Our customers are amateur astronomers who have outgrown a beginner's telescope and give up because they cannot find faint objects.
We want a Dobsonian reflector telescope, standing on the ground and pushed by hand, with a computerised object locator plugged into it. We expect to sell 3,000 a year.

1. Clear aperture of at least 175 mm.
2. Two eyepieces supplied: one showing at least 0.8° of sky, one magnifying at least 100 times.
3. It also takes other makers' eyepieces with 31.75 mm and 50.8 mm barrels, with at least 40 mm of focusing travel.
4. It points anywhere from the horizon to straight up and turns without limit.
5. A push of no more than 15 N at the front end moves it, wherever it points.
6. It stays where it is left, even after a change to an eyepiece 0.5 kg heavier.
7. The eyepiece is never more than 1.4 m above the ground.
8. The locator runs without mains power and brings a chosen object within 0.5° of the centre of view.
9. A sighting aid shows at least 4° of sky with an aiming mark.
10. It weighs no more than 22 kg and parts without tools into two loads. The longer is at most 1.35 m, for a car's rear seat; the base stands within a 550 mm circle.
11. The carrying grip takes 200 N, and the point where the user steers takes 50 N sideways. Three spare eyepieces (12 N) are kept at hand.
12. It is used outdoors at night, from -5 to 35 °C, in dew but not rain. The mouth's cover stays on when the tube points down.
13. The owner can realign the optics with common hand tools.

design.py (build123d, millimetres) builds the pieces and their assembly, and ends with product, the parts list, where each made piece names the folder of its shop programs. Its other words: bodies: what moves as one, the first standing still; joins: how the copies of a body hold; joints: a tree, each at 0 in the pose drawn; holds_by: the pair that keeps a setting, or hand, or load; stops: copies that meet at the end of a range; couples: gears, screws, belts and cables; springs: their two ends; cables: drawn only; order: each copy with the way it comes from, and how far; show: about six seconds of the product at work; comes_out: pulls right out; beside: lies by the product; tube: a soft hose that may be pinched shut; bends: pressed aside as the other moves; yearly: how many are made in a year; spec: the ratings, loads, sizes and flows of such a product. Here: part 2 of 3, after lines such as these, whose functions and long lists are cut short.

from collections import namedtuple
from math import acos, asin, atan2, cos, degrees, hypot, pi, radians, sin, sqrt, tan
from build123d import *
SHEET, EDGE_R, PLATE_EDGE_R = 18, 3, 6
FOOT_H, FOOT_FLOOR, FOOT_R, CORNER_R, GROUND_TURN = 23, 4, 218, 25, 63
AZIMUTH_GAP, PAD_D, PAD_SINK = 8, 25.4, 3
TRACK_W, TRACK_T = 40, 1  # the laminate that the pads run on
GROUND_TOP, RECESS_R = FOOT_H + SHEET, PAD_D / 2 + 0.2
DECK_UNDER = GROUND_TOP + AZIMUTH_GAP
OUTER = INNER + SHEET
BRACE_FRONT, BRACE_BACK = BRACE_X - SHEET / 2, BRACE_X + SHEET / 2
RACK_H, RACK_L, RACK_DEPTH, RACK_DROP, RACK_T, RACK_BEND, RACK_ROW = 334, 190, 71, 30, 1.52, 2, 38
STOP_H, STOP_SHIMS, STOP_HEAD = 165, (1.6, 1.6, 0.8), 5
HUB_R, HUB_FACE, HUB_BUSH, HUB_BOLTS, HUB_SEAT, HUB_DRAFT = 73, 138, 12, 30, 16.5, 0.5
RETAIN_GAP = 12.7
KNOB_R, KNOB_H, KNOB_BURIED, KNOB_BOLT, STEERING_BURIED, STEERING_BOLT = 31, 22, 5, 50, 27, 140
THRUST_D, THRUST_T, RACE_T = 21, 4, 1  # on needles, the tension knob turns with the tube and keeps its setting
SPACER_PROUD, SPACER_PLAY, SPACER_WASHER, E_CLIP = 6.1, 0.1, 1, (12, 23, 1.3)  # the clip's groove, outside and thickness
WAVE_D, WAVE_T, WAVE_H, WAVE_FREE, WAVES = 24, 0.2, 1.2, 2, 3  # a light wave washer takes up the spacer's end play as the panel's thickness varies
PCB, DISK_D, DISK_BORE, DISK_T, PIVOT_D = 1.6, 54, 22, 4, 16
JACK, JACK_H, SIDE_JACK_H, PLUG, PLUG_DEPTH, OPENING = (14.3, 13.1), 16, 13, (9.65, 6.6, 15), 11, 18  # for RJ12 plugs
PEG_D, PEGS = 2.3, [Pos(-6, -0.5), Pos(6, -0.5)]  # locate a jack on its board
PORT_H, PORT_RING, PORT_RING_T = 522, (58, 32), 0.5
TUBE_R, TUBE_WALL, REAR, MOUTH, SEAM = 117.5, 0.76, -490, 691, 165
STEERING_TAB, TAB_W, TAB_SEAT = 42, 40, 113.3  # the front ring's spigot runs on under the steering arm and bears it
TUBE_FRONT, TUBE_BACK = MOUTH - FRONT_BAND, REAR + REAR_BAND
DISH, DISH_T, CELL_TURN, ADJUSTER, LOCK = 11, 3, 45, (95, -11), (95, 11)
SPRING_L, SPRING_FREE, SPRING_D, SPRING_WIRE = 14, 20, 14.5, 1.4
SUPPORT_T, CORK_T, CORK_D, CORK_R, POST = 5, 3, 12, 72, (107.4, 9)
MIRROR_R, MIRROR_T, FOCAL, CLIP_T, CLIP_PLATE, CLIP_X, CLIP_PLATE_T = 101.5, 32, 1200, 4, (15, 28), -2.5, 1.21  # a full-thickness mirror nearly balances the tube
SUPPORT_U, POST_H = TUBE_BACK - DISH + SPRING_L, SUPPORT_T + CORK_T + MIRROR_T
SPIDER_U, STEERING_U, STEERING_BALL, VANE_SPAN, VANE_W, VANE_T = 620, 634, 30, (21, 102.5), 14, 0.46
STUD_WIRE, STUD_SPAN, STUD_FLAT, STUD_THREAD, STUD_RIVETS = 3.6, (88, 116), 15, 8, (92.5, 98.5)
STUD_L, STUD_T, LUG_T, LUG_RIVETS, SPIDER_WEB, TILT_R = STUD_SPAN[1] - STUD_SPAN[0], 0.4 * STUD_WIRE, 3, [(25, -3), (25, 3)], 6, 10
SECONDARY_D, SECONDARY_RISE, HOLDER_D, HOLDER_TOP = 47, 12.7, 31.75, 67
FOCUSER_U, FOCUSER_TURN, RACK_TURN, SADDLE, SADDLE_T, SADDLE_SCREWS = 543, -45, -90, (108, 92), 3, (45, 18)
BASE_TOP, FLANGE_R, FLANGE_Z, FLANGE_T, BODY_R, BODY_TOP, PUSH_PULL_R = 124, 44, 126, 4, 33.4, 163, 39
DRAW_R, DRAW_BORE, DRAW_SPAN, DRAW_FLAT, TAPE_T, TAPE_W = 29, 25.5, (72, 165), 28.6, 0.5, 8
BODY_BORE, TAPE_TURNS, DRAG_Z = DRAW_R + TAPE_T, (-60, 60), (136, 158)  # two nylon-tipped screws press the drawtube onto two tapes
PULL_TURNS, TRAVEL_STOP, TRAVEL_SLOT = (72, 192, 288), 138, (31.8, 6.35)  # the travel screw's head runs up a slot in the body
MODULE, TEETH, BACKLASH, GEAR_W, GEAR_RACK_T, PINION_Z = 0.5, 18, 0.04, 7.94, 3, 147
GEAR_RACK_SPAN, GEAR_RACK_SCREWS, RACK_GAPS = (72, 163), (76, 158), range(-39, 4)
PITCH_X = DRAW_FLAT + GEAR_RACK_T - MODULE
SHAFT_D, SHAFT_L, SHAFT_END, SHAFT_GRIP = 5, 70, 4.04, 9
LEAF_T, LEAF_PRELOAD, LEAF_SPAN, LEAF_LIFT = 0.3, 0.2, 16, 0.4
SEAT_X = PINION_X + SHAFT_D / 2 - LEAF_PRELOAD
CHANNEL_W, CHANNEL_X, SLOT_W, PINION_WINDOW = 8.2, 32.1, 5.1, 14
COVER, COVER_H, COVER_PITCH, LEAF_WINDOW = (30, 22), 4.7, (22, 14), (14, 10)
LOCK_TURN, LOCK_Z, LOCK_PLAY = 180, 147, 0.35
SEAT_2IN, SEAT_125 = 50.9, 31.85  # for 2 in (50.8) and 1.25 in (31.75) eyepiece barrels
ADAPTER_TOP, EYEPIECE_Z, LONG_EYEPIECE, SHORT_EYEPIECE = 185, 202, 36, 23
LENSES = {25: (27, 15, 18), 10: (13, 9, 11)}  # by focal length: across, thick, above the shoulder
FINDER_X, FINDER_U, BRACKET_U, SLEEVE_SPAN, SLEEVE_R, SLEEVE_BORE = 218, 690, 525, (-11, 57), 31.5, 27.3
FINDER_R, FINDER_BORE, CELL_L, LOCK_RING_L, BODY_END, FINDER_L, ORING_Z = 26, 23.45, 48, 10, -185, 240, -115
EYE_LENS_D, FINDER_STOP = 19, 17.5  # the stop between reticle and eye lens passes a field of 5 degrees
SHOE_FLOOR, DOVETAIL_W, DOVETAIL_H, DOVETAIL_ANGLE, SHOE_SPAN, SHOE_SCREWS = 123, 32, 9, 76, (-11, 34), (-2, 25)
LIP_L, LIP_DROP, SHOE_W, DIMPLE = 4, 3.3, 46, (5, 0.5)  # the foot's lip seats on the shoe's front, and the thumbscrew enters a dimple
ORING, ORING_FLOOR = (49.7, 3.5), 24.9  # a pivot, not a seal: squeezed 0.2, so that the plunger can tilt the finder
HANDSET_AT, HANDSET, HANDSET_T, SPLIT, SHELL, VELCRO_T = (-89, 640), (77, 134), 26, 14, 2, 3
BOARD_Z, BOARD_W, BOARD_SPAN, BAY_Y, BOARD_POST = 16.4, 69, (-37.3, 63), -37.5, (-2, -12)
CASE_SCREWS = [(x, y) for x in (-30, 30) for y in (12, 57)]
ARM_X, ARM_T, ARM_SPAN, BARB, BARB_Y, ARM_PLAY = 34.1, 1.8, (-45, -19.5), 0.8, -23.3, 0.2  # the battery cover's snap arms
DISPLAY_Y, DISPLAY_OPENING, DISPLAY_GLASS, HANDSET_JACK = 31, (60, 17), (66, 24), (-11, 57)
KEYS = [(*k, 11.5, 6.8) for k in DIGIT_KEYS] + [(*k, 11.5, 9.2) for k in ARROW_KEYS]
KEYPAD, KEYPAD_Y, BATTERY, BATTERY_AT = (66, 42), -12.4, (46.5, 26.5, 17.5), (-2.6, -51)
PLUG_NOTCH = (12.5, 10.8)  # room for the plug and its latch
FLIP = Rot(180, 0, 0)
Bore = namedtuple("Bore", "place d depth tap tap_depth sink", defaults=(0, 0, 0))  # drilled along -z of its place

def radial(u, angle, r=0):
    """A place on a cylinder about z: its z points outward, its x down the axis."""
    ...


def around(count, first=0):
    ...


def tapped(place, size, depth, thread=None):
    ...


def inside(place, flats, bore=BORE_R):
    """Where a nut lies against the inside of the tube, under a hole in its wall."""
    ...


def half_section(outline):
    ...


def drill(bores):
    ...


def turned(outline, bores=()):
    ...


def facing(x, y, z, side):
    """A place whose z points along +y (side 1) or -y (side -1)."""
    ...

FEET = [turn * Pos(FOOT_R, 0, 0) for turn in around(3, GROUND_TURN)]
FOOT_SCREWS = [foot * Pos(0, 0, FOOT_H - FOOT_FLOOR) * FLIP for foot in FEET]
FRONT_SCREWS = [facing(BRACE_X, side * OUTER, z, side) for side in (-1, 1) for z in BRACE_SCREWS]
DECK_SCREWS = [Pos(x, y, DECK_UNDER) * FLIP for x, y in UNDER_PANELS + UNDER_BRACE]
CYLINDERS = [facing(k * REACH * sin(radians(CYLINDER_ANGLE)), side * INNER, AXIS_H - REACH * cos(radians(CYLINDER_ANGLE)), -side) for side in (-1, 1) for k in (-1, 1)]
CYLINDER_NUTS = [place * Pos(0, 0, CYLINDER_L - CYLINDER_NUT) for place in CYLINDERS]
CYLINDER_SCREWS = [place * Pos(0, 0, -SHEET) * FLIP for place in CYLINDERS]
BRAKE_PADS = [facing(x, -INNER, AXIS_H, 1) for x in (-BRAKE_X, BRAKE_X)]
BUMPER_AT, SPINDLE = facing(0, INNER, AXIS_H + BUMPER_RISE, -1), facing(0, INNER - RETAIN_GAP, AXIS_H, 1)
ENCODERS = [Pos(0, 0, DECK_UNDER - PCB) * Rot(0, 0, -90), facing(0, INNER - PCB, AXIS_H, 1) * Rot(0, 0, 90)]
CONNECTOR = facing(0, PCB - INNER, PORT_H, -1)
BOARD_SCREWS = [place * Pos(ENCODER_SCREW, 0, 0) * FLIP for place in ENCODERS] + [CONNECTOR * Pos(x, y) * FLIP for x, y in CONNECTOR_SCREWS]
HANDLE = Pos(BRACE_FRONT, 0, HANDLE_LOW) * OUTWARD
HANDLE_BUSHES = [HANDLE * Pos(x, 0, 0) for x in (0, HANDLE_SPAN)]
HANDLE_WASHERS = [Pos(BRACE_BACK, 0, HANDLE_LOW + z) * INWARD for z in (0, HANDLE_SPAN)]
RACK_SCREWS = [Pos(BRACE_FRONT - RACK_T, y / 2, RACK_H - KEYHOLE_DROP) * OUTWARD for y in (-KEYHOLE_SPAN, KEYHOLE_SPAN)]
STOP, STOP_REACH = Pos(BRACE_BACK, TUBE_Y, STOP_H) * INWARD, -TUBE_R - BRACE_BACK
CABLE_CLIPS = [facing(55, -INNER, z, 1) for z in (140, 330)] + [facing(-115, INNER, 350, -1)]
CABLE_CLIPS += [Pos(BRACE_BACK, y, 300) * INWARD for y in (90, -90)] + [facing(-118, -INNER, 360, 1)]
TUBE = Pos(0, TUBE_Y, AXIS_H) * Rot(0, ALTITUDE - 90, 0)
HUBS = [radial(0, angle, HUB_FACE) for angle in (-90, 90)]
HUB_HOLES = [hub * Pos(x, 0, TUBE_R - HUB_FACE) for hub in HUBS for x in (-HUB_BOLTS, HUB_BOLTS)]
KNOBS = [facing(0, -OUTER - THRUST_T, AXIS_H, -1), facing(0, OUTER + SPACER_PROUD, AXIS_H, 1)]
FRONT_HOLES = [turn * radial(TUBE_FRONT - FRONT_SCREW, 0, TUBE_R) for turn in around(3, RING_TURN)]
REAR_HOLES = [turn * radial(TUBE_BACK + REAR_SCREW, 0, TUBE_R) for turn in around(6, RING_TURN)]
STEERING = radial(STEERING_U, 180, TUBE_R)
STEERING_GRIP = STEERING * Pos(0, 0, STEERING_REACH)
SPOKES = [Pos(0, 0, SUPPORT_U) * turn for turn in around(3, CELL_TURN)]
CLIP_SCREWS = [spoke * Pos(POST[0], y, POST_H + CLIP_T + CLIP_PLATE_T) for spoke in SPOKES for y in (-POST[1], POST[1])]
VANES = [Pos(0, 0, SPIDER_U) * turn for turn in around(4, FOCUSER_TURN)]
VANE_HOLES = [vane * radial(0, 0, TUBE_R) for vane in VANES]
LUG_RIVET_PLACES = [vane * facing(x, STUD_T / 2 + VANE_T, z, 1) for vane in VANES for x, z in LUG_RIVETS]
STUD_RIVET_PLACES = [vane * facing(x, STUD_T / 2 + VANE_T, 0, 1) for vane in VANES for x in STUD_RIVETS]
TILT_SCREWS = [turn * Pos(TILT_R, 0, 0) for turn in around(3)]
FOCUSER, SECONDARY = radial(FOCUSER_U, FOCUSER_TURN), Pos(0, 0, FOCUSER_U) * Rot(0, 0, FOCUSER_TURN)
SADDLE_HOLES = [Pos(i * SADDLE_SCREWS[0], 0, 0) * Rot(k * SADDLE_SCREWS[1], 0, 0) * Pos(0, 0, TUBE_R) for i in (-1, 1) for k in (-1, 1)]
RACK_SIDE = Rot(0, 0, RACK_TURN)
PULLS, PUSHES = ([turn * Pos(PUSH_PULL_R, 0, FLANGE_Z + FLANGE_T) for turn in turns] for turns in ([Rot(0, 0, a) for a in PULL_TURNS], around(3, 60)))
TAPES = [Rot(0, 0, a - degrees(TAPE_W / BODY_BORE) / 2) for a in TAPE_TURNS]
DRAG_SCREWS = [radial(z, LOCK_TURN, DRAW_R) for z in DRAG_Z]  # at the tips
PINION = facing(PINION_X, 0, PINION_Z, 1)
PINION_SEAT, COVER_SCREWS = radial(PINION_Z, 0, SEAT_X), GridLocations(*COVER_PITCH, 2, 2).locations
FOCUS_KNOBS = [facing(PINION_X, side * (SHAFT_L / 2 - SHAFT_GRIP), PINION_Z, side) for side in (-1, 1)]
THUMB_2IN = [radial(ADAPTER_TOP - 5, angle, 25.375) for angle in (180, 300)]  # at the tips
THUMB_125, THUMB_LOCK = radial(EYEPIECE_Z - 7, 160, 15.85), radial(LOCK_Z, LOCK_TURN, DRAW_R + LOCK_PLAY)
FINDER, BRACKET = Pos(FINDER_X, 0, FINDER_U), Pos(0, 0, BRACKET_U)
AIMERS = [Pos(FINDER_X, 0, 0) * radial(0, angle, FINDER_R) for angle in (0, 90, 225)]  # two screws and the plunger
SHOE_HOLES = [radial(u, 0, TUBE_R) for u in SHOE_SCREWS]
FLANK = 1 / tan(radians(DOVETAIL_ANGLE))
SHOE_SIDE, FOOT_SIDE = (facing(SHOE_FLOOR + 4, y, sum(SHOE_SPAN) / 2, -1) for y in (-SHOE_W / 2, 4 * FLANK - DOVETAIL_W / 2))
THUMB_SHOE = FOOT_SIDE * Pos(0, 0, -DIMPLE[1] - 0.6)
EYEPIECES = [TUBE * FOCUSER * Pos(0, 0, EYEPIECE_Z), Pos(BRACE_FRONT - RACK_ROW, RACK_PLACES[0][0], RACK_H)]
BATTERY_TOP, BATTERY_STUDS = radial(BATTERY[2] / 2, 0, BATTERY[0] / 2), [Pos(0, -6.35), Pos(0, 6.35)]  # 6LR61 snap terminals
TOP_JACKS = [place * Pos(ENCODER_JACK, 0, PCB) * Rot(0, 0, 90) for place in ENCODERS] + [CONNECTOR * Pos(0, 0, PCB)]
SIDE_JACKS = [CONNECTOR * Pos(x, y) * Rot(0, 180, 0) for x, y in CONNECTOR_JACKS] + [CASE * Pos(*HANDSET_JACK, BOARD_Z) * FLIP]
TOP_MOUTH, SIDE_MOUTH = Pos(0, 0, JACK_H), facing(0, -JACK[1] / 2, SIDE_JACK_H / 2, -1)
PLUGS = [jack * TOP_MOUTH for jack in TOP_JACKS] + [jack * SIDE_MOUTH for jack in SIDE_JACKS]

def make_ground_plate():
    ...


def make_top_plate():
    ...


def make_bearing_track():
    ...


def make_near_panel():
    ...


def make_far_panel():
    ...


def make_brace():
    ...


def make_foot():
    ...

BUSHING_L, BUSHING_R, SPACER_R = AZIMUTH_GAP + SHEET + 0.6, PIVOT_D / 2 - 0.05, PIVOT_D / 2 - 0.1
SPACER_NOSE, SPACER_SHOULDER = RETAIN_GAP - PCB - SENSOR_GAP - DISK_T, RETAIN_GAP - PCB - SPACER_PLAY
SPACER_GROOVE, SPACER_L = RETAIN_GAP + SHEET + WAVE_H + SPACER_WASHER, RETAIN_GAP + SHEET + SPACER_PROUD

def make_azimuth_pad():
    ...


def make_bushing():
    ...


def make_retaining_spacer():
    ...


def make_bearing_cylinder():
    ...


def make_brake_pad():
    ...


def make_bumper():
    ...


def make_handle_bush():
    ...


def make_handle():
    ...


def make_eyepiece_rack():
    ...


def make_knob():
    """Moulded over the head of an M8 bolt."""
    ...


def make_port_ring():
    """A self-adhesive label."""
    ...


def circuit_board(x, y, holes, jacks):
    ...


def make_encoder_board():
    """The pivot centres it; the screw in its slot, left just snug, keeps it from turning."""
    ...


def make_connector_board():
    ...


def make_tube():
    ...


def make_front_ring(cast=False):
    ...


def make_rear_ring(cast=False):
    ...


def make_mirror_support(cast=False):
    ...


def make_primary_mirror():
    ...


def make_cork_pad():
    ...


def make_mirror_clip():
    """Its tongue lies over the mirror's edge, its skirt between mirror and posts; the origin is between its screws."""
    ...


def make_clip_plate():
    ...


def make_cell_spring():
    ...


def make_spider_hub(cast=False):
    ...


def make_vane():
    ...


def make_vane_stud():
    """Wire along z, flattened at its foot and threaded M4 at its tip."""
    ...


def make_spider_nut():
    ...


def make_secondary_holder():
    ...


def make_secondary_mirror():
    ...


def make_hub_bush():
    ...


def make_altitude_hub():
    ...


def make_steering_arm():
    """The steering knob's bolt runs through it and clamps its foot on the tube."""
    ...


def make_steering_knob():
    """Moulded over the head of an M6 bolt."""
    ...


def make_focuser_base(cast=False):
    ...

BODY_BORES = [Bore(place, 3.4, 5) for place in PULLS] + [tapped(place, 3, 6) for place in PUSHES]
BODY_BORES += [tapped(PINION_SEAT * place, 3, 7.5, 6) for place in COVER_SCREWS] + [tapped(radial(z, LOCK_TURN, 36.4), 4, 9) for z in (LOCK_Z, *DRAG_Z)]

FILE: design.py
def make_focuser_body(cast=False):
    deck = FLANGE_Z + FLANGE_T
    with BuildPart() as body:
        revolve(half_section([(0, FLANGE_Z), (FLANGE_R, FLANGE_Z), (FLANGE_R - 0.05, deck), (0, deck)]), Axis.Z)
        with BuildSketch(Plane.XY.offset(deck)):
            Circle(BODY_R)
            with Locations((SEAT_X - 5, 0)):  # the pinion's housing, with stock on its face
                RectangleRounded(11.8, COVER[1] + 0.6, 1.5)
            with PolarLocations(33, 1, LOCK_TURN):
                RectangleRounded(7, 10, 1.5)
        extrude(amount=BODY_TOP - deck, taper=1)
        with BuildSketch(Plane.XY.offset(FLANGE_Z)):
            Circle(BODY_BORE - 0.3)
            with Locations((CHANNEL_X - 5, 0)):
                Rectangle(9.6, CHANNEL_W - 0.4)
        extrude(amount=BODY_TOP - FLANGE_Z, taper=1, mode=Mode.SUBTRACT)
        if cast:
            return body.part
        with BuildSketch():
            Circle(BODY_BORE)
            Rectangle(CHANNEL_X, CHANNEL_W, align=(Align.MIN, Align.CENTER))
        extrude(amount=BODY_TOP, mode=Mode.SUBTRACT)
        with BuildSketch():
            SlotCenterPoint((0, 0), (TRAVEL_SLOT[0], 0), TRAVEL_SLOT[1])
            split(bisect_by=Plane.YZ)
        extrude(amount=TRAVEL_STOP, mode=Mode.SUBTRACT)
        with Locations(PINION_SEAT * Pos(-3.5, 0, 1.5)):
            Box(40, 30, 3, mode=Mode.SUBTRACT)
        with BuildSketch(Plane(PINION_SEAT)):
            RectangleRounded(PINION_WINDOW, CHANNEL_W, 1.6)
        extrude(amount=-7, mode=Mode.SUBTRACT)
        with Locations(PINION_SEAT):
            Box(SLOT_W, 30, 2 * (SHAFT_D - LEAF_PRELOAD), mode=Mode.SUBTRACT)
        drill(BODY_BORES)
    return body.part


def make_guide_tape():
    with BuildPart() as tape:
        revolve(half_section([(BODY_BORE - TAPE_T, FLANGE_Z + 1), (BODY_BORE, FLANGE_Z + 1), (BODY_BORE, BODY_TOP - 1), (BODY_BORE - TAPE_T, BODY_TOP - 1)]), Axis.Z, degrees(TAPE_W / BODY_BORE))
    return tape.part


DRAW_LOW, DRAW_TOP = DRAW_SPAN
DRAWTUBE = [(DRAW_BORE, DRAW_LOW), (DRAW_R - 0.5, DRAW_LOW), (DRAW_R, DRAW_LOW + 0.5), (DRAW_R, DRAW_TOP), (27.2, DRAW_TOP), (27.2, DRAW_TOP + 2), (28, DRAW_TOP + 2), (28, DRAW_TOP + 6.5), (27.5, DRAW_TOP + 7), (DRAW_BORE, DRAW_TOP + 7)]
DRAWTUBE_BORES = [tapped(radial(z, 0, DRAW_FLAT), 3, 4.5) for z in GEAR_RACK_SCREWS]
ADAPTER_2IN = [(28, DRAW_TOP), (32, DRAW_TOP), (32.5, DRAW_TOP + 0.5), (32.5, ADAPTER_TOP - 1), (31.5, ADAPTER_TOP), (SEAT_2IN / 2, ADAPTER_TOP), (SEAT_2IN / 2, DRAW_TOP + 10), (27.45, DRAW_TOP + 10), (27.45, DRAW_TOP + 8), (28, DRAW_TOP + 8)]
ADAPTER_2IN_BORES = [tapped(place * Pos(0, 0, 7.125), 4, 8.5) for place in THUMB_2IN]
ADAPTER_125 = [(SEAT_125 / 2, DRAW_TOP), (24.875, DRAW_TOP), (25.375, DRAW_TOP + 0.5), (25.375, ADAPTER_TOP), (28, ADAPTER_TOP), (28, ADAPTER_TOP + 3), (23, ADAPTER_TOP + 3),
               (23, EYEPIECE_Z - 1), (22, EYEPIECE_Z), (SEAT_125 / 2, EYEPIECE_Z)]
ADAPTER_125_BORES = [tapped(THUMB_125 * Pos(0, 0, 7.15), 4, 8.5)]
HALF_SHAFT = [(SHAFT_D / 2, SHAFT_L / 2 - SHAFT_GRIP), (SHAFT_END / 2, SHAFT_L / 2 - SHAFT_GRIP), (SHAFT_END / 2, SHAFT_L / 2 - 0.4), (SHAFT_END / 2 - 0.4, SHAFT_L / 2), (0, SHAFT_L / 2)]
SHAFT = [(r, -z) for r, z in reversed(HALF_SHAFT)] + HALF_SHAFT
TIP_R = MODULE * (TEETH / 2 + 1)
PINION_BLANK = [(2.49, -GEAR_W / 2), (TIP_R, -GEAR_W / 2), (TIP_R, GEAR_W / 2), (2.49, GEAR_W / 2)]
GEAR_RACK_BORES = [Bore(radial(z, 0, DRAW_FLAT + GEAR_RACK_T), 3.4, 4, sink=sink) for z, sink in zip(GEAR_RACK_SCREWS, (0, 6.8))]


def make_drawtube():
    with BuildPart() as tube:
        revolve(half_section(DRAWTUBE), Axis.Z)
        with Locations((DRAW_FLAT + 1, 0, sum(DRAW_SPAN) / 2)):
            Box(2, 20, 110, mode=Mode.SUBTRACT)
        drill(DRAWTUBE_BORES)
    return tube.part


def make_adapter_2in():
    return turned(ADAPTER_2IN, ADAPTER_2IN_BORES)


def make_adapter_125():
    return turned(ADAPTER_125, ADAPTER_125_BORES)


def make_pinion_shaft():
    return turned(SHAFT)


def make_pinion():
    base_r, root_r = MODULE * TEETH / 2 * cos(radians(20)), MODULE * (TEETH / 2 - 1.25)
    involute = lambda r: tan(acos(base_r / r)) - acos(base_r / r)
    half = lambda r: (pi / 2 - BACKLASH / MODULE) / TEETH + involute(MODULE * TEETH / 2) - involute(max(r, base_r))
    radii = [base_r + (TIP_R - base_r) * k / 4 for k in range(5)]
    at = lambda r, turn, side: (r * cos(turn + side * half(r)), r * sin(turn + side * half(r)))
    with BuildPart() as pinion:
        with BuildSketch():
            with BuildLine():
                for turn in (2 * pi * k / TEETH for k in range(TEETH)):
                    for side in (-1, 1):
                        Line(at(root_r, turn, side), at(base_r, turn, side))
                        Spline([at(r, turn, side) for r in radii])
                    RadiusArc(at(TIP_R, turn, 1), at(TIP_R, turn, -1), TIP_R)
                    RadiusArc(at(root_r, turn + 2 * pi / TEETH, -1), at(root_r, turn, 1), root_r)
            make_face()
            Circle(PINION_BLANK[0][0], mode=Mode.SUBTRACT)
        extrude(amount=GEAR_W / 2, both=True)
    return pinion.part


def make_gear_rack():
    width = lambda rise: (pi * MODULE / 2 + BACKLASH) / 2 + rise * tan(radians(20))
    with BuildPart() as rack:
        with BuildSketch(Plane.XZ):
            with Locations((DRAW_FLAT + GEAR_RACK_T / 2, sum(GEAR_RACK_SPAN) / 2)):
                Rectangle(GEAR_RACK_T, GEAR_RACK_SPAN[1] - GEAR_RACK_SPAN[0])
            with Locations([(PITCH_X, PINION_Z + k * pi * MODULE) for k in RACK_GAPS]):
                Polygon(*[(rise * MODULE, side * width(rise * MODULE)) for rise, side in ((1, 1), (-1.25, 1), (-1.25, -1), (1, -1))], align=None, mode=Mode.SUBTRACT)
        extrude(amount=GEAR_W / 2, both=True)
        drill(GEAR_RACK_BORES)
    return rack.part


def make_spring_plate():
    """Screwed down at its ends, it is bent over the pinion shaft and brakes it."""
    with BuildPart() as plate:
        with BuildSketch():
            RectangleRounded(*COVER, 2)
            RectangleRounded(*LEAF_WINDOW, 1.5, mode=Mode.SUBTRACT)
            with Locations(COVER_SCREWS):
                Circle(1.7, mode=Mode.SUBTRACT)
        extrude(amount=LEAF_T)
    return plate.part


def make_pinion_cover():
    with BuildPart() as cover:
        with BuildSketch():
            RectangleRounded(*COVER, 2)
        extrude(amount=COVER_H, taper=1.5)
        with BuildSketch():
            RectangleRounded(15, COVER[1] - 4, 1)
        extrude(amount=2.9, taper=3, mode=Mode.SUBTRACT)
        with GridLocations(COVER_PITCH[0], 1, 2, 1):
            Cone(2.4, 2.2, 2.9, align=(Align.CENTER, Align.CENTER, Align.MIN), mode=Mode.SUBTRACT)
        Box(LEAF_SPAN, COVER[1], 2 * LEAF_LIFT, mode=Mode.SUBTRACT)
        with Locations([place * Pos(0, 0, COVER_H / 2) for place in COVER_SCREWS]):
            Cone(1.8, 1.7, COVER_H, mode=Mode.SUBTRACT)
    return cover.part


FOCUS_KNOB_BORES = [Bore(FLIP, 4, SHAFT_GRIP + 0.5)]


def make_focus_knob(moulded=False):
    with BuildPart() as knob:
        revolve(half_section([(1.8, 0), (4.8, 0), (5, 10), (12.2, 10), (12.4, 1), (15, 1), (14.7, 11.5), (13.7, 12.5), (0, 12.5), (0, SHAFT_GRIP), (1.6, SHAFT_GRIP)]), Axis.Z)
        with Locations([turn * Pos(15.5, 0, 7) for turn in around(20, 9)]):
            Cone(1, 1.4, 12, mode=Mode.SUBTRACT)
        drill([] if moulded else FOCUS_KNOB_BORES)
    return knob.part


BARREL = [(14.25, -28), (15.45, -28), (15.85, -27.6), (15.85, -0.3), (14.4, -0.3), (14.4, 1.5), (15, 1.5), (15, 4.6), (14.6, 5), (13, 5),
          (13, -21), (13.92, -21), (13.92, -23), (14.25, -23)]  # 1.25 in, threaded for M28.5 x 0.6 filters


def eyepiece_housing(focal, height):
    d, thick, above = LENSES[focal]
    inner = [(d / 2 - 1, height), (d / 2 - 1, above + thick), (d / 2 + 0.05, above + thick), (d / 2 + 0.05, 8), (14.35, 8), (14.35, 6), (15, 6)]
    return [(15, 0), (17.5, 0), (18, 0.5), (18, height - 5), (16, height - 5), (16, height), *inner]


def field_stop(focal):
    """The barrel presses it against the lenses; its mouth lies in their focal plane and is the edge of the field."""
    d, _, above = LENSES[focal]
    mouth, plane = 0.44 * focal, above - 0.7 * focal
    return [(mouth, plane), (12.8, plane), (12.8, 5), (14.25, 5), (14.25, 7), (d / 2 - 0.05, 7), (d / 2 - 0.05, above), (d / 2 - 1.05, above), (mouth, plane + 0.5)]


def make_barrel():
    return turned(BARREL)


def make_long_housing():
    return turned(eyepiece_housing(25, LONG_EYEPIECE))


def make_short_housing():
    return turned(eyepiece_housing(10, SHORT_EYEPIECE))


def make_long_field_stop():
    return turned(field_stop(25))


def make_short_field_stop():
    return turned(field_stop(10))


def make_eyecup():
    return turned([(15.6, -5), (18, -5), (18, 3), (17.2, 4), (15.5, 4), (14.5, 0), (15.6, 0)])


def make_lens(d, thick, dome):
    """A group of lenses, drawn as one glass"""
    with BuildPart() as lens:
        with BuildSketch(Plane.XZ):
            with BuildLine():
                Polyline((0, thick + dome), (0, 0), (d / 2, 0), (d / 2, thick), (d / 2 - 1.2, thick))
                TangentArc((0, thick + dome), (d / 2 - 1.2, thick), tangent=(1, 0))
            make_face()
        revolve(axis=Axis.Z)
    return lens.part


# ======== Finder; z runs back from its mouth
OBJECTIVE_SEAT, EYE_LENS_SEAT = -30, 16 - FINDER_L
RETICLE_SEAT = EYE_LENS_SEAT + 14  # in the focal plane of both lenses
TAIL_BORE = EYE_LENS_D / 2 + 0.05
FINDER_CELL = [(26, -CELL_L), (29, -CELL_L), (29, -0.5), (28.5, 0), (26.5, 0), (26.5, -20), (26.05, -20), (26.05, OBJECTIVE_SEAT), (25, OBJECTIVE_SEAT), (25, -33), (25.45, -33), (25.45, -35), (26, -35)]

LOCK_RING = [(26, -CELL_L - LOCK_RING_L), (28.7, -CELL_L - LOCK_RING_L), (29.5, 0.8 - CELL_L - LOCK_RING_L), (29.5, -CELL_L - 0.8), (28.7, -CELL_L), (26, -CELL_L)]
FINDER_BODY = [(24, BODY_END), (FINDER_R, BODY_END), (FINDER_R, ORING_Z - 2.25), (ORING_FLOOR, ORING_Z - 2.25), (ORING_FLOOR, ORING_Z + 2.25), (FINDER_R, ORING_Z + 2.25), (FINDER_R, -39.5), (25.5, -39),
               (FINDER_BORE, -39), (FINDER_BORE, BODY_END + 8), (24, BODY_END + 8)]
FINDER_TAIL = [(TAIL_BORE, -FINDER_L), (10.3, -FINDER_L), (11, 0.7 - FINDER_L), (11, BODY_END - 7), (24, BODY_END - 7), (FINDER_R, BODY_END - 5), (FINDER_R, BODY_END), (23.2, BODY_END), (23.2, BODY_END + 2),
               (24, BODY_END + 2), (24, BODY_END + 5.5), (23.5, BODY_END + 6), (20, BODY_END + 6), (20, BODY_END - 3), (TAIL_BORE, BODY_END - 3), (TAIL_BORE, RETICLE_SEAT),
               (FINDER_STOP / 2, RETICLE_SEAT), (FINDER_STOP / 2, EYE_LENS_SEAT), (TAIL_BORE, EYE_LENS_SEAT)]

BRACKET_BORES = [tapped(place * Pos(0, 0, 8.5), size, 10.5) for place, size in zip(AIMERS, (5, 5, 6))] + [Bore(FOOT_SIDE, *DIMPLE)]
SHOE_BORES = [Bore(place * Pos(0, 0, SHOE_FLOOR - TUBE_R), 4.5, 7) for place in SHOE_HOLES] + [tapped(SHOE_SIDE, 4, 9)]


def make_finder_cell():
    return turned(FINDER_CELL)


def make_lock_ring():
    return turned(LOCK_RING)


def make_finder_body():
    return turned(FINDER_BODY)


def make_finder_tail():
    return turned(FINDER_TAIL)


def dovetail(stock, low, high):
    return [(SHOE_FLOOR + x, side * (DOVETAIL_W / 2 + stock - x * FLANK)) for x, side in ((low, -1), (high, -1), (high, 1), (low, 1))]


def make_finder_bracket(cast=False):
    """Parted at z = 0, through its three screw bosses."""
    rear, front = SLEEVE_SPAN
    sleeve = lambda r, lean: Pos(FINDER_X, 0, 0) * turned([(0, rear), (r - lean * rear, rear), (r, 0), (r + lean * front, front), (0, front)])
    with BuildPart() as bracket:
        with BuildSketch(mode=Mode.PRIVATE) as foot:
            Polygon(*dovetail(1, -LIP_DROP, DOVETAIL_H), align=None)
            with Locations((SHOE_FLOOR - 1, 0)):
                Rectangle(11, 18, mode=Mode.SUBTRACT)
        with BuildSketch(mode=Mode.PRIVATE) as stalk:
            with Locations((SHOE_FLOOR + 6, 0)):
                Rectangle(FINDER_X - SLEEVE_BORE - SHOE_FLOOR - 4, 19, align=(Align.MIN, Align.CENTER))
        with BuildSketch(mode=Mode.PRIVATE) as hollow:
            with Locations((SHOE_FLOOR + DOVETAIL_H + 1, 0)):
                RectangleRounded(FINDER_X - SLEEVE_R - SHOE_FLOOR - DOVETAIL_H - 2, 11.4, 3, align=(Align.MIN, Align.CENTER))
        for z, lip, short in zip(SHOE_SPAN, (0, LIP_L), (2, -2)):
            extrude(foot.sketch, z + lip, dir=(0, 0, 1), taper=1)
            extrude(stalk.sketch, z + short, taper=1)
            extrude(hollow.sketch, z + short, taper=-1, mode=Mode.SUBTRACT)
        add(sleeve(SLEEVE_R, -0.018))
        with Locations([place * Pos(0, 0, 6) for place in AIMERS]):
            Cone(5.8, 5.3, 5)
        add(sleeve(SLEEVE_BORE, 0.018), mode=Mode.SUBTRACT)
        if cast:
            return bracket.part
        with BuildSketch():
            with Locations((SHOE_FLOOR + DOVETAIL_H / 2, 0)):
                Rectangle(DOVETAIL_H + 8, 50)
            Polygon(*dovetail(0, -5, DOVETAIL_H + 5), align=None, mode=Mode.SUBTRACT)
        extrude(amount=50, both=True, mode=Mode.SUBTRACT)
        with Locations((SHOE_FLOOR, 0, SHOE_SPAN[1])):
            Box(5, 50, 60, align=(Align.MAX, Align.CENTER, Align.MAX), mode=Mode.SUBTRACT)
        drill(BRACKET_BORES)
    return bracket.part


def shoe_section():
    """The dovetail's far flank bears on the shoe; the near one is left free for the thumbscrew."""
    half, top, side = DOVETAIL_W / 2, SHOE_FLOOR + 8, SHOE_W / 2
    saddle = [(TUBE_R - (abs(y) - 7.2) * tan(radians(7)), y) for y in (side, 7.2, -7.2, -side)]
    return [*saddle, (top, -side), (top, 8 * FLANK - half - 0.5), (SHOE_FLOOR, -half - 0.5), (SHOE_FLOOR, half), (top, half - 8 * FLANK), (top, side)]


def make_finder_shoe():
    with BuildPart() as shoe:
        with BuildSketch(Plane.XY.offset(SHOE_SPAN[0])):
            Polygon(*shoe_section(), align=None)
        extrude(amount=SHOE_SPAN[1] - SHOE_SPAN[0], dir=(0, 0, 1))
        drill(SHOE_BORES)
    return shoe.part


# ======== Handset
def half_shell(height):
    """A tub that stands on its rim at the parting and is closed at that height."""
    way = 1 if height > SPLIT else -1
    with BuildPart() as shell:
        for inset, radius, mode in ((0, 3, Mode.ADD), (SHELL, 1, Mode.SUBTRACT)):
            with BuildPart(mode=mode) as block:
                with BuildSketch(Plane.XY.offset(SPLIT)):
                    RectangleRounded(HANDSET[0] - 2 * inset, HANDSET[1] - 2 * inset, 6 - inset)
                extrude(amount=height - SPLIT - way * inset, taper=1.5)
                fillet(block.edges().group_by(Axis.Z)[-1 if way > 0 else 0], radius)
    return shell.part


def make_front_shell():
    roof = HANDSET_T - SHELL
    with BuildPart() as shell:
        add(half_shell(HANDSET_T))
        with BuildSketch(Plane.XY.offset(HANDSET_T)):
            RectangleRounded(HANDSET[0] - 11, HANDSET[1] - 12, 2)
        extrude(amount=-0.4, mode=Mode.SUBTRACT)
        with BuildSketch(Plane.XY.offset(roof)):
            with Locations((0, DISPLAY_Y)):
                RectangleRounded(*DISPLAY_OPENING, 1)
            for x, y, w, h in KEYS:
                with Locations((x, y)):
                    RectangleRounded(w + 0.6, h + 0.6, 1.5)
        extrude(amount=SHELL, mode=Mode.SUBTRACT)
        with Locations(CASE_SCREWS):
            add(turned([(0.9, BOARD_Z + PCB), (2.4, BOARD_Z + PCB), (2.55, roof), (0.85, roof)]))
        with BuildSketch(Plane.XY.offset(roof)):  # ribs that locate the battery and guide the cover's arms
            with Locations([(side * (ARM_X - ARM_T - 3.1), BAY_Y - 4.5) for side in (-1, 1)]):
                Rectangle(6.1, 1.3)
        extrude(amount=SPLIT + 0.5 - roof, taper=1)
        with BuildSketch(Plane.XY.offset(roof)):  # ribs over the battery
            with Locations([(x, BATTERY_AT[1]) for x in (-14, 14)]):
                Rectangle(1.3, 20)
        extrude(amount=SHELL + BATTERY[2] + 0.2 - roof, taper=1)
    return shell.part


def make_back_shell():
    with BuildPart() as shell:
        add(half_shell(0))
        split(bisect_by=Plane((0, BAY_Y, 0), z_dir=(0, 1, -0.02)))
        with BuildSketch(Plane.XY.offset(SHELL)):  # the battery bay's wall and a post carry the board under the keys
            with Locations((0, BAY_Y + 1)):
                Rectangle(54, 1.6)
        extrude(amount=BOARD_Z - SHELL, taper=0.7)
        with BuildSketch(Plane.XY.offset(SHELL)):  # the catches of the battery cover
            with Locations([(side * (ARM_X + ARM_PLAY + 1.7), BARB_Y - 0.6) for side in (-1, 1)]):
                Rectangle(3.4, 1.4)
        extrude(amount=SPLIT - SHELL, taper=0.5)
        with Locations(BOARD_POST):
            add(turned([(1.3, SHELL), (2.8, SHELL), (2.6, BOARD_Z), (1.5, BOARD_Z)]))
        with Locations(CASE_SCREWS):
            add(turned([(0, 1), (4, 1), (3.7, BOARD_Z), (0, BOARD_Z)]))
            add(turned([(0, 0), (2.6, 0), (2.3, BOARD_Z - 2.5), (1.25, BOARD_Z - 2.5), (1.25, BOARD_Z), (0, BOARD_Z)]), mode=Mode.SUBTRACT)
        with BuildSketch(Plane.XY.offset(SPLIT)):
            with Locations((HANDSET_JACK[0], HANDSET[1] / 2)):
                Rectangle(PLUG_NOTCH[0], 8)
        extrude(amount=-PLUG_NOTCH[1], taper=3, mode=Mode.SUBTRACT)
    return shell.part


def make_battery_cover():
    """It slides on: two arms run in between the back shell's floor and the board, and click behind the catches, from which a thumb's push frees them."""
    root, tip = ARM_SPAN
    arm = [(ARM_X - ARM_T, root), (ARM_X, root), (ARM_X, BARB_Y), (ARM_X + BARB, BARB_Y + 0.8 * BARB), (ARM_X - 0.2, tip), (ARM_X - ARM_T, tip)]
    with BuildPart() as cover:
        add(half_shell(0))
        split(bisect_by=Plane((0, BAY_Y - 0.1, 0), z_dir=(0, -1, -0.02)))
        with BuildSketch(Plane.XY.offset(SHELL)):
            Polygon(*arm, align=None)
            mirror(about=Plane.YZ)
        extrude(amount=BOARD_Z - ARM_PLAY - SHELL, dir=(0, 0, 1), taper=0.5)
        with BuildSketch(Plane.XY.offset(SHELL)):
            with Locations([(side * (ARM_X + 1.5), root + 0.7) for side in (-1, 1)]):
                Rectangle(4, 1.4)
        extrude(amount=SPLIT - SHELL, taper=0.5)
    return cover.part


def make_keypad():
    roof = HANDSET_T - SHELL
    with BuildPart() as keypad:
        with BuildSketch(Plane.XY.offset(roof)):
            with Locations((0, KEYPAD_Y)):
                RectangleRounded(*KEYPAD, 3)
        extrude(amount=BOARD_Z + PCB - roof, taper=1)
        with BuildSketch(Plane.XY.offset(BOARD_Z + PCB)):
            with Locations((0, KEYPAD_Y)):
                RectangleRounded(KEYPAD[0] - 4, KEYPAD[1] - 4, 1.5)
        extrude(amount=roof - BOARD_Z - PCB - 1, taper=1, mode=Mode.SUBTRACT)
        with Locations([(x, y, roof - 2.55) for x, y, *_ in KEYS]):  # each stands just over its switch; the keys flex with the web and have no joints
            Cone(1.5, 1.8, 3.1)
        with BuildSketch(Plane.XY.offset(roof)):
            for x, y, w, h in KEYS:
                with Locations((x, y)):
                    RectangleRounded(w, h, 1.2)
        extrude(amount=SHELL + 1.5, taper=3)
    return keypad.part


def make_window():
    with BuildPart() as window:
        with BuildSketch():
            RectangleRounded(*DISPLAY_GLASS, 1)
        extrude(amount=1)
    return window.part


def make_handset_board():
    return circuit_board((-BOARD_W / 2, BOARD_W / 2), BOARD_SPAN, [(at, 2.7) for at in CASE_SCREWS], [Pos(*HANDSET_JACK) * Rot(0, 0, 180)])


# ======== Standard parts
PAN_HEAD = {2.2: (4.2, 1.8), 2.9: (5.5, 2.4), 3: (5.6, 2.4), 3.5: (6.6, 2.9), 4: (8, 3.1), 4.2: (8, 3.4), 5: (9.5, 3.7), 6: (12, 4.6)}
HEXAGON = {4: (7, 2.8, 3.2), 5: (8, 3.5, 4.7), 6: (10, 4, 5.2), 8: (13, 5.3, 6.8)}  # across flats, head, nut


def shank(d, length, pointed):
    return [(0, -length), (d / 10, -length), (d / 2, 0.8 * d - length)] if pointed else [(0, -length), (0.4 * d, -length), (d / 2, 0.12 * d - length)]


def make_pan_screw(d, length, pointed=False):
    across, high = PAN_HEAD[d]
    with BuildPart() as screw:
        revolve(half_section([*shank(d, length, pointed), (d / 2, 0), (across / 2, 0), (across / 2, 0.45 * high), (0.3 * across, high), (0, high)]), Axis.Z)
        with Locations([turn * Pos(0, 0, high) for turn in around(4)[:2]]):
            Box(0.5 * across, 0.12 * across, high, mode=Mode.SUBTRACT)
    return screw.part


def make_sunk_screw(d, length, across, pointed=False):
    with BuildPart() as screw:
        revolve(half_section([*shank(d, length, pointed), (d / 2, (d - across) / 2), (across / 2, 0), (0, 0)]), Axis.Z)
        with BuildSketch():
            RegularPolygon(0.36 * d, 6, major_radius=False)
        extrude(amount=-0.3 * d, mode=Mode.SUBTRACT)
    return screw.part


def make_hex_bolt(d, length):
    with BuildPart() as bolt:
        with BuildSketch():
            RegularPolygon(HEXAGON[d][0] / 2, 6, major_radius=False)
        extrude(amount=HEXAGON[d][1])
        revolve(half_section([*shank(d, length, False), (d / 2, 0), (0, 0)]), Axis.Z)
    return bolt.part


def make_nut(d, locking=False):
    flats, _, high = HEXAGON[d]
    with BuildPart() as nut:
        with BuildSketch():
            RegularPolygon(flats / 2, 6, major_radius=False)
            Circle(d / 2, mode=Mode.SUBTRACT)
        extrude(amount=high)
        if locking:
            revolve(half_section([(d / 2, high), (0.47 * flats, high), (0.4 * flats, high + 0.3 * d), (d / 2, high + 0.3 * d)]), Axis.Z)
    return nut.part


def make_tee_nut():
    """M6, drawn without its four prongs"""
    return turned([(3, -12), (3.77, -12), (3.77, 0), (9.5, 0), (9.5, 1.2), (3, 1.2)])


def make_washer(bore, outside, thick):
    return turned([(bore / 2, 0), (outside / 2, 0), (outside / 2, thick), (bore / 2, thick)])


def make_wave_washer(bore):
    """As fitted, pressed down from its free height."""
    rise = lambda angle: (WAVE_H - WAVE_T) * sin(radians(WAVES * angle / 2))**2
    rims = [Edge.make_spline([Vector(d / 2, 0, rise(a)).rotate(Axis.Z, a) for a in range(0, 360, 10)], periodic=True) for d in (bore, WAVE_D)]
    with BuildPart() as washer:
        add(Solid.extrude(Face.make_surface_from_curves(*rims), (0, 0, WAVE_T)))
    return washer.part


def make_e_clip(groove, outside, thick):
    with BuildPart() as clip:
        add(make_washer(groove, outside, thick))
        with Locations((outside / 2, 0, 0)):
            Box(outside, 0.85 * groove, 2 * thick, mode=Mode.SUBTRACT)
    return clip.part


def make_thumbscrew(d, length, across, high):
    """The origin is at its tip."""
    return turned([(0, 0), (d / 2 - 0.5, 0), (d / 2, 0.5), (d / 2, length), (across / 2, length), (across / 2, length + high - 0.5), (across / 2 - 0.5, length + high), (0, length + high)])


def make_set_screw(d, length):
    with BuildPart() as screw:
        revolve(half_section([*shank(d, length, False), (d / 2, 0), (0, 0)]), Axis.Z)
        with BuildSketch():
            RegularPolygon(d / 4, 6, major_radius=False)
        extrude(amount=-d / 2, mode=Mode.SUBTRACT)
    return screw.part


def make_rivet(grip):
    return turned([(0, 1.2), (1, 0.9), (1.75, 0), (1, 0), (1, -grip), (1.75, -grip), (1, -grip - 0.9), (0, -grip - 1.2)])


def make_block(w, h, t):
    with BuildPart() as block:
        Box(w, h, t, align=(Align.CENTER, Align.CENTER, Align.MIN))
    return block.part


def make_cable_clip():
    with BuildPart() as clip:
        add(make_block(13, 13, 1))
        with Locations(Pos(0, 0, 3) * Rot(90, 0, 0)):
            Cylinder(2.8, 8)
            Cylinder(1.8, 8, mode=Mode.SUBTRACT)
        with Locations((2, 0, 2.2)):
            Box(2, 8, 1.6, mode=Mode.SUBTRACT)
    return clip.part


def make_battery():
    with BuildPart() as battery:
        add(make_block(*BATTERY))
        with Locations([BATTERY_TOP * stud for stud in BATTERY_STUDS]):
            Cylinder(2.9, 4)
    return battery.part


def make_battery_clip():
    with BuildPart() as clip:
        add(make_block(12.5, 24, 5))
        with Locations(BATTERY_STUDS):
            Cylinder(2.87, 4, mode=Mode.SUBTRACT)
    return clip.part


def make_jack(high, mouth):
    """Six-position modular jack (RJ12)."""
    with BuildPart() as jack:
        add(make_block(*JACK, high))
        with Locations(PEGS):
            Cylinder(PEG_D / 2 - 0.1, 2 * PCB)
        with Locations(mouth):
            Box(PLUG[0] + 0.1, PLUG[1] + 0.1, 2 * PLUG_DEPTH, mode=Mode.SUBTRACT)
        with Locations(mouth * Pos(0, PLUG[1] / 2, -4)):
            Box(4, 1.6, 4, mode=Mode.SUBTRACT)
    return jack.part


def make_plug():
    with BuildPart() as plug:
        add(Pos(0, 0, -PLUG_DEPTH) * make_block(*PLUG))
        with BuildSketch(Plane.YZ):  # its latch
            Polygon((PLUG[1] / 2, -5.5), (PLUG[1] / 2 + 0.6, -2.05), (PLUG[1] / 2, -2.05), align=None)
        extrude(amount=1.6, both=True)
    return plug.part


F, D = TUBE * FOCUSER, TUBE * FOCUSER * RACK_SIDE  # the focuser's base and its body

if __name__ == "__main__":
    foot, pad, cylinder, brake_pad, encoder, hub, knob = make_foot(), make_azimuth_pad(), make_bearing_cylinder(), make_brake_pad(), make_encoder_board(), make_altitude_hub(), make_knob()
    vane, stud, clip, clip_plate, cork, spring = make_vane(), make_vane_stud(), make_mirror_clip(), make_clip_plate(), make_cork_pad(), make_cell_spring()
    barrel, eyecup, focus_knob, tape, bush = make_barrel(), make_eyecup(), make_focus_knob(), make_guide_tape(), make_handle_bush()
    wood_screw, fender, washer, disk = make_sunk_screw(5, 50, 10, True), make_washer(6.4, 25, 1.6), make_washer(6.4, 12, 1.6), make_washer(DISK_BORE, DISK_D, DISK_T)
    m4_nut, m4_screw, m3_screw, thumbscrew = make_nut(4), make_pan_screw(4, 12), make_pan_screw(3, 12), make_thumbscrew(4, 10, 9, 4)
    plunger = turned([(0, 0), (1.8, 0), (1.8, 1.5), (3, 1.5), (3, 8.5), (4.5, 8.5), (4.5, 20), (3.5, 21), (0, 21)])  # its sprung pin is drawn with its body
    assembly = Compound(children=[
        Pos() * make_ground_plate(),  # Ground plate-1
        *[place * foot for place in FEET],  # Foot
        *[place * make_pan_screw(4.2, 16, True) for place in FOOT_SCREWS],  # Foot screw
        *[place * Pos(0, 0, GROUND_TOP - PAD_SINK) * pad for place in FEET],  # Azimuth pad
        Pos(0, 0, FOOT_H - 1.6) * FLIP * make_hex_bolt(6, 60),  # Pivot bolt-1
        *[Pos(0, 0, z) * fender for z in (FOOT_H - 1.6, GROUND_TOP + BUSHING_L)],  # Fender washer
        Pos(0, 0, GROUND_TOP) * disk,  # Encoder disk-1
        Pos(0, 0, GROUND_TOP) * make_bushing(),  # Bushing-1
        Pos(0, 0, GROUND_TOP + BUSHING_L + 1.6) * make_nut(6, True),  # Lock nut-1
        Pos() * make_top_plate(),  # Top plate-1
        Pos(0, 0, DECK_UNDER - TRACK_T) * make_bearing_track(),  # Bearing track-1
        Pos() * make_near_panel(),  # Near panel-1
        Pos() * make_far_panel(),  # Far panel-1
        Pos() * make_brace(),  # Brace-1
        *[place * wood_screw for place in FRONT_SCREWS + DECK_SCREWS],  # Base screw
        *[place * cylinder for place in CYLINDERS],  # Bearing cylinder
        *[place * make_tee_nut() for place in CYLINDER_NUTS],  # Cylinder nut
        *[place * make_pan_screw(6, 40) for place in CYLINDER_SCREWS],  # Cylinder screw
        *[place * brake_pad for place in BRAKE_PADS],  # Brake pad
        BUMPER_AT * make_bumper(),  # Bumper-1
        HANDLE * make_handle(),  # Handle-1
        *[place * bush for place in HANDLE_BUSHES],  # Handle bush
        *[place * washer for place in HANDLE_WASHERS],  # Handle washer
        *[place * Pos(0, 0, 1.6) * make_hex_bolt(6, 30) for place in HANDLE_WASHERS],  # Handle screw
        Pos(BRACE_FRONT, 0, RACK_H) * make_eyepiece_rack(),  # Eyepiece rack-1
        *[place * make_pan_screw(3.5, 16, True) for place in RACK_SCREWS],  # Rack screw
        STOP * Pos(0, 0, -SHEET) * FLIP * make_tee_nut(),  # Stop nut-1
        *[STOP * Pos(0, 0, z) * washer for z in (0, STOP_SHIMS[0])],  # Stop washer

        STOP * Pos(0, 0, sum(STOP_SHIMS[:2])) * make_washer(6.4, 12, STOP_SHIMS[2]),  # Stop shim-1
        STOP * Pos(0, 0, sum(STOP_SHIMS)) * make_washer(6.4, 12, STOP_REACH - STOP_HEAD - sum(STOP_SHIMS)),  # Stop spacer-1
        STOP * Pos(0, 0, STOP_REACH - STOP_HEAD - 30) * make_thumbscrew(6, 30, 24, STOP_HEAD),  # Stop knob-1
        *[place * encoder for place in ENCODERS],  # Encoder board

        CONNECTOR * make_connector_board(),  # Connector board-1
        *[place * make_pan_screw(2.9, 13, True) for place in BOARD_SCREWS],  # Board screw
        *[place * make_jack(JACK_H, TOP_MOUTH) for place in TOP_JACKS],  # Upright jack
        *[place * make_jack(SIDE_JACK_H, SIDE_MOUTH) for place in SIDE_JACKS],  # Side jack
        *[place * make_plug() for place in PLUGS],  # Modular plug
        *[place * make_cable_clip() for place in CABLE_CLIPS],  # Cable clip
        facing(0, -OUTER, PORT_H, -1) * make_port_ring(),  # Port ring-1
        TUBE * make_tube(),  # Tube-1
        *[TUBE * place * hub for place in HUBS],  # Altitude hub
        *[TUBE * place * Pos(0, 0, -HUB_BUSH) * make_hub_bush() for place in HUBS],  # Hub bush
        *[TUBE * place * Pos(0, 0, HUB_FACE - TUBE_R - HUB_SEAT) * make_pan_screw(5, 12) for place in HUB_HOLES],  # Hub screw
        *[TUBE * inside(place, 8) * make_nut(5, True) for place in HUB_HOLES],  # Hub screw nut
        *[place * knob for place in KNOBS],  # Knob
        *[place * Pos(0, 0, KNOB_BURIED) * make_hex_bolt(8, KNOB_BOLT) for place in KNOBS],  # Knob bolt
        KNOBS[0] * Pos(0, 0, -THRUST_T) * make_washer(8.1, THRUST_D, RACE_T),  # Thrust race-1
        KNOBS[0] * Pos(0, 0, RACE_T - THRUST_T) * make_washer(8.1, THRUST_D, THRUST_T - RACE_T),  # Thrust bearing-1
        SPINDLE * make_retaining_spacer(),  # Retaining spacer-1
        SPINDLE * Pos(0, 0, SPACER_NOSE) * disk,  # Encoder disk-2
        SPINDLE * Pos(0, 0, RETAIN_GAP + SHEET) * make_wave_washer(PIVOT_D + 0.2),  # Wave washer-1
        SPINDLE * Pos(0, 0, RETAIN_GAP + SHEET + WAVE_H) * make_washer(PIVOT_D + 0.2, 28, SPACER_WASHER),  # Nylon washer-1
        SPINDLE * Pos(0, 0, SPACER_GROOVE) * make_e_clip(*E_CLIP),  # Spacer clip-1
        TUBE * STEERING * make_steering_arm(),  # Steering arm-1
        TUBE * STEERING_GRIP * make_steering_knob(),  # Steering knob-1
        TUBE * STEERING_GRIP * Pos(0, 0, STEERING_BURIED) * make_hex_bolt(6, STEERING_BOLT),  # Steering bolt-1
        TUBE * inside(STEERING, 10, TAB_SEAT) * make_nut(6, True),  # Steering nut-1
        TUBE * Pos(0, 0, TUBE_FRONT) * make_front_ring(),  # Front ring-1
        TUBE * Pos(0, 0, TUBE_BACK) * make_rear_ring(),  # Rear ring-1
        *[TUBE * place * make_pan_screw(4, 8) for place in FRONT_HOLES + REAR_HOLES],  # Ring screw
        TUBE * SPOKES[0] * make_mirror_support(),  # Mirror support-1
        *[TUBE * spoke * Pos(*ADJUSTER, -SPRING_L) * spring for spoke in SPOKES],  # Cell spring
        *[TUBE * spoke * Pos(*ADJUSTER, 20 - SPRING_L - DISH_T) * FLIP * make_thumbscrew(5, 20, 16, 4) for spoke in SPOKES],  # Adjusting screw
        *[TUBE * spoke * Pos(*LOCK, 0) * FLIP * make_thumbscrew(4, 20, 9, 4) for spoke in SPOKES],  # Cell lock screw
        *[TUBE * spoke * Pos(CORK_R, 0, SUPPORT_T) * cork for spoke in SPOKES],  # Cork pad
        TUBE * SPOKES[0] * Pos(0, 0, SUPPORT_T + CORK_T) * make_primary_mirror(),  # Primary mirror-1
        *[TUBE * spoke * Pos(POST[0], 0, POST_H) * clip for spoke in SPOKES],  # Mirror clip
        *[TUBE * spoke * Pos(POST[0], 0, POST_H + CLIP_T) * clip_plate for spoke in SPOKES],  # Clip plate
        *[TUBE * place * m3_screw for place in CLIP_SCREWS],  # Clip screw
        TUBE * VANES[0] * make_spider_hub(),  # Spider hub-1
        *[TUBE * place * facing(0, STUD_T / 2, 0, 1) * vane for place in VANES],  # Vane
        *[TUBE * place * radial(0, 0, STUD_SPAN[0]) * stud for place in VANES],  # Vane stud
        *[TUBE * place * make_rivet(LUG_T + VANE_T) for place in LUG_RIVET_PLACES],  # Hub rivet
        *[TUBE * place * make_rivet(STUD_T + VANE_T) for place in STUD_RIVET_PLACES],  # Stud rivet
        *[TUBE * place * make_spider_nut() for place in VANE_HOLES],  # Spider nut
        TUBE * SECONDARY * make_secondary_holder(),  # Secondary holder-1
        TUBE * SECONDARY * make_secondary_mirror(),  # Secondary mirror-1
        TUBE * VANES[0] * Pos(0, 0, SPIDER_WEB / 2) * make_pan_screw(4, 25),  # Holder screw-1
        *[TUBE * SECONDARY * place * Pos(0, 0, HOLDER_TOP + 20) * make_set_screw(4, 20) for place in TILT_SCREWS],  # Tilt screw
        F * make_focuser_base(),  # Focuser base-1
        *[F * place * Pos(0, 0, SADDLE_T) * make_pan_screw(4, 10) for place in SADDLE_HOLES],  # Saddle screw
        *[F * inside(place, 7) * m4_nut for place in SADDLE_HOLES],  # Saddle nut
        D * make_focuser_body(),  # Focuser body-1
        *[D * place * make_pan_screw(3, 10) for place in PULLS],  # Pull screw
        *[D * place * Pos(0, 0, 2) * make_set_screw(3, 8) for place in PUSHES],  # Push screw
        *[D * turn * tape for turn in TAPES],  # Guide tape
        *[D * place * Pos(0, 0, 8) * make_set_screw(4, 8) for place in DRAG_SCREWS],  # Drag screw
        D * make_drawtube(),  # Drawtube-1
        D * make_gear_rack(),  # Gear rack-1
        D * GEAR_RACK_BORES[0].place * make_pan_screw(3, 6),  # Travel screw-1
        D * GEAR_RACK_BORES[1].place * Pos(0, 0, -0.05) * make_sunk_screw(3, 6, 6.7),  # Gear rack screw-1
        D * PINION * make_pinion(),  # Pinion-1
        D * PINION * make_pinion_shaft(),  # Pinion shaft-1
        *[D * place * focus_knob for place in FOCUS_KNOBS],  # Focus knob
        D * PINION_SEAT * make_spring_plate(),  # Spring plate-1
        D * PINION_SEAT * Pos(0, 0, LEAF_T) * make_pinion_cover(),  # Pinion cover-1
        *[D * PINION_SEAT * place * Pos(0, 0, LEAF_T + COVER_H) * make_pan_screw(3, 10) for place in COVER_SCREWS],  # Cover screw
        F * make_adapter_2in(),  # Wide adapter-1
        F * make_adapter_125(),  # Narrow adapter-1
        *[F * place * thumbscrew for place in (*THUMB_2IN, THUMB_125, RACK_SIDE * THUMB_LOCK)],  # Thumbscrew
        *[place * barrel for place in EYEPIECES],  # Eyepiece barrel
        EYEPIECES[0] * make_long_housing(),  # Long housing-1
        EYEPIECES[0] * make_long_field_stop(),  # Long field stop-1
        EYEPIECES[0] * Pos(0, 0, LENSES[25][2]) * make_lens(*LENSES[25][:2], 1),  # Long lens group-1
        EYEPIECES[1] * make_short_housing(),  # Short housing-1
        EYEPIECES[1] * make_short_field_stop(),  # Short field stop-1
        EYEPIECES[1] * Pos(0, 0, LENSES[10][2]) * make_lens(*LENSES[10][:2], 0.5),  # Short lens group-1
        *[place * Pos(0, 0, z) * eyecup for place, z in zip(EYEPIECES, (LONG_EYEPIECE, SHORT_EYEPIECE))],  # Eyecup
        TUBE * BRACKET * make_finder_shoe(),  # Finder shoe-1
        *[TUBE * BRACKET * place * Pos(0, 0, SHOE_FLOOR - TUBE_R) * m4_screw for place in SHOE_HOLES],  # Shoe screw
        *[TUBE * BRACKET * inside(place, 7) * m4_nut for place in SHOE_HOLES],  # Shoe nut
        TUBE * BRACKET * THUMB_SHOE * thumbscrew,  # Thumbscrew-5
        TUBE * BRACKET * make_finder_bracket(),  # Finder bracket-1
        *[TUBE * BRACKET * place * make_thumbscrew(5, 16, 11, 4) for place in AIMERS[:2]],  # Aiming screw
        TUBE * BRACKET * AIMERS[2] * plunger,  # Spring plunger-1
        TUBE * FINDER * make_finder_body(),  # Finder body-1
        TUBE * FINDER * Pos(0, 0, ORING_Z) * Torus(sum(ORING) / 2, ORING[1] / 2),  # Finder O-ring-1
        TUBE * FINDER * make_lock_ring(),  # Lock ring-1
        TUBE * FINDER * make_finder_cell(),  # Finder cell-1
        TUBE * FINDER * Pos(0, 0, OBJECTIVE_SEAT) * make_lens(52, 9, 3.3),  # Objective-1
        TUBE * FINDER * make_finder_tail(),  # Finder tail-1
        TUBE * FINDER * Pos(0, 0, RETICLE_SEAT) * turned([(0, 0), (EYE_LENS_D / 2, 0), (EYE_LENS_D / 2, 1.5), (0, 1.5)]),  # Reticle-1
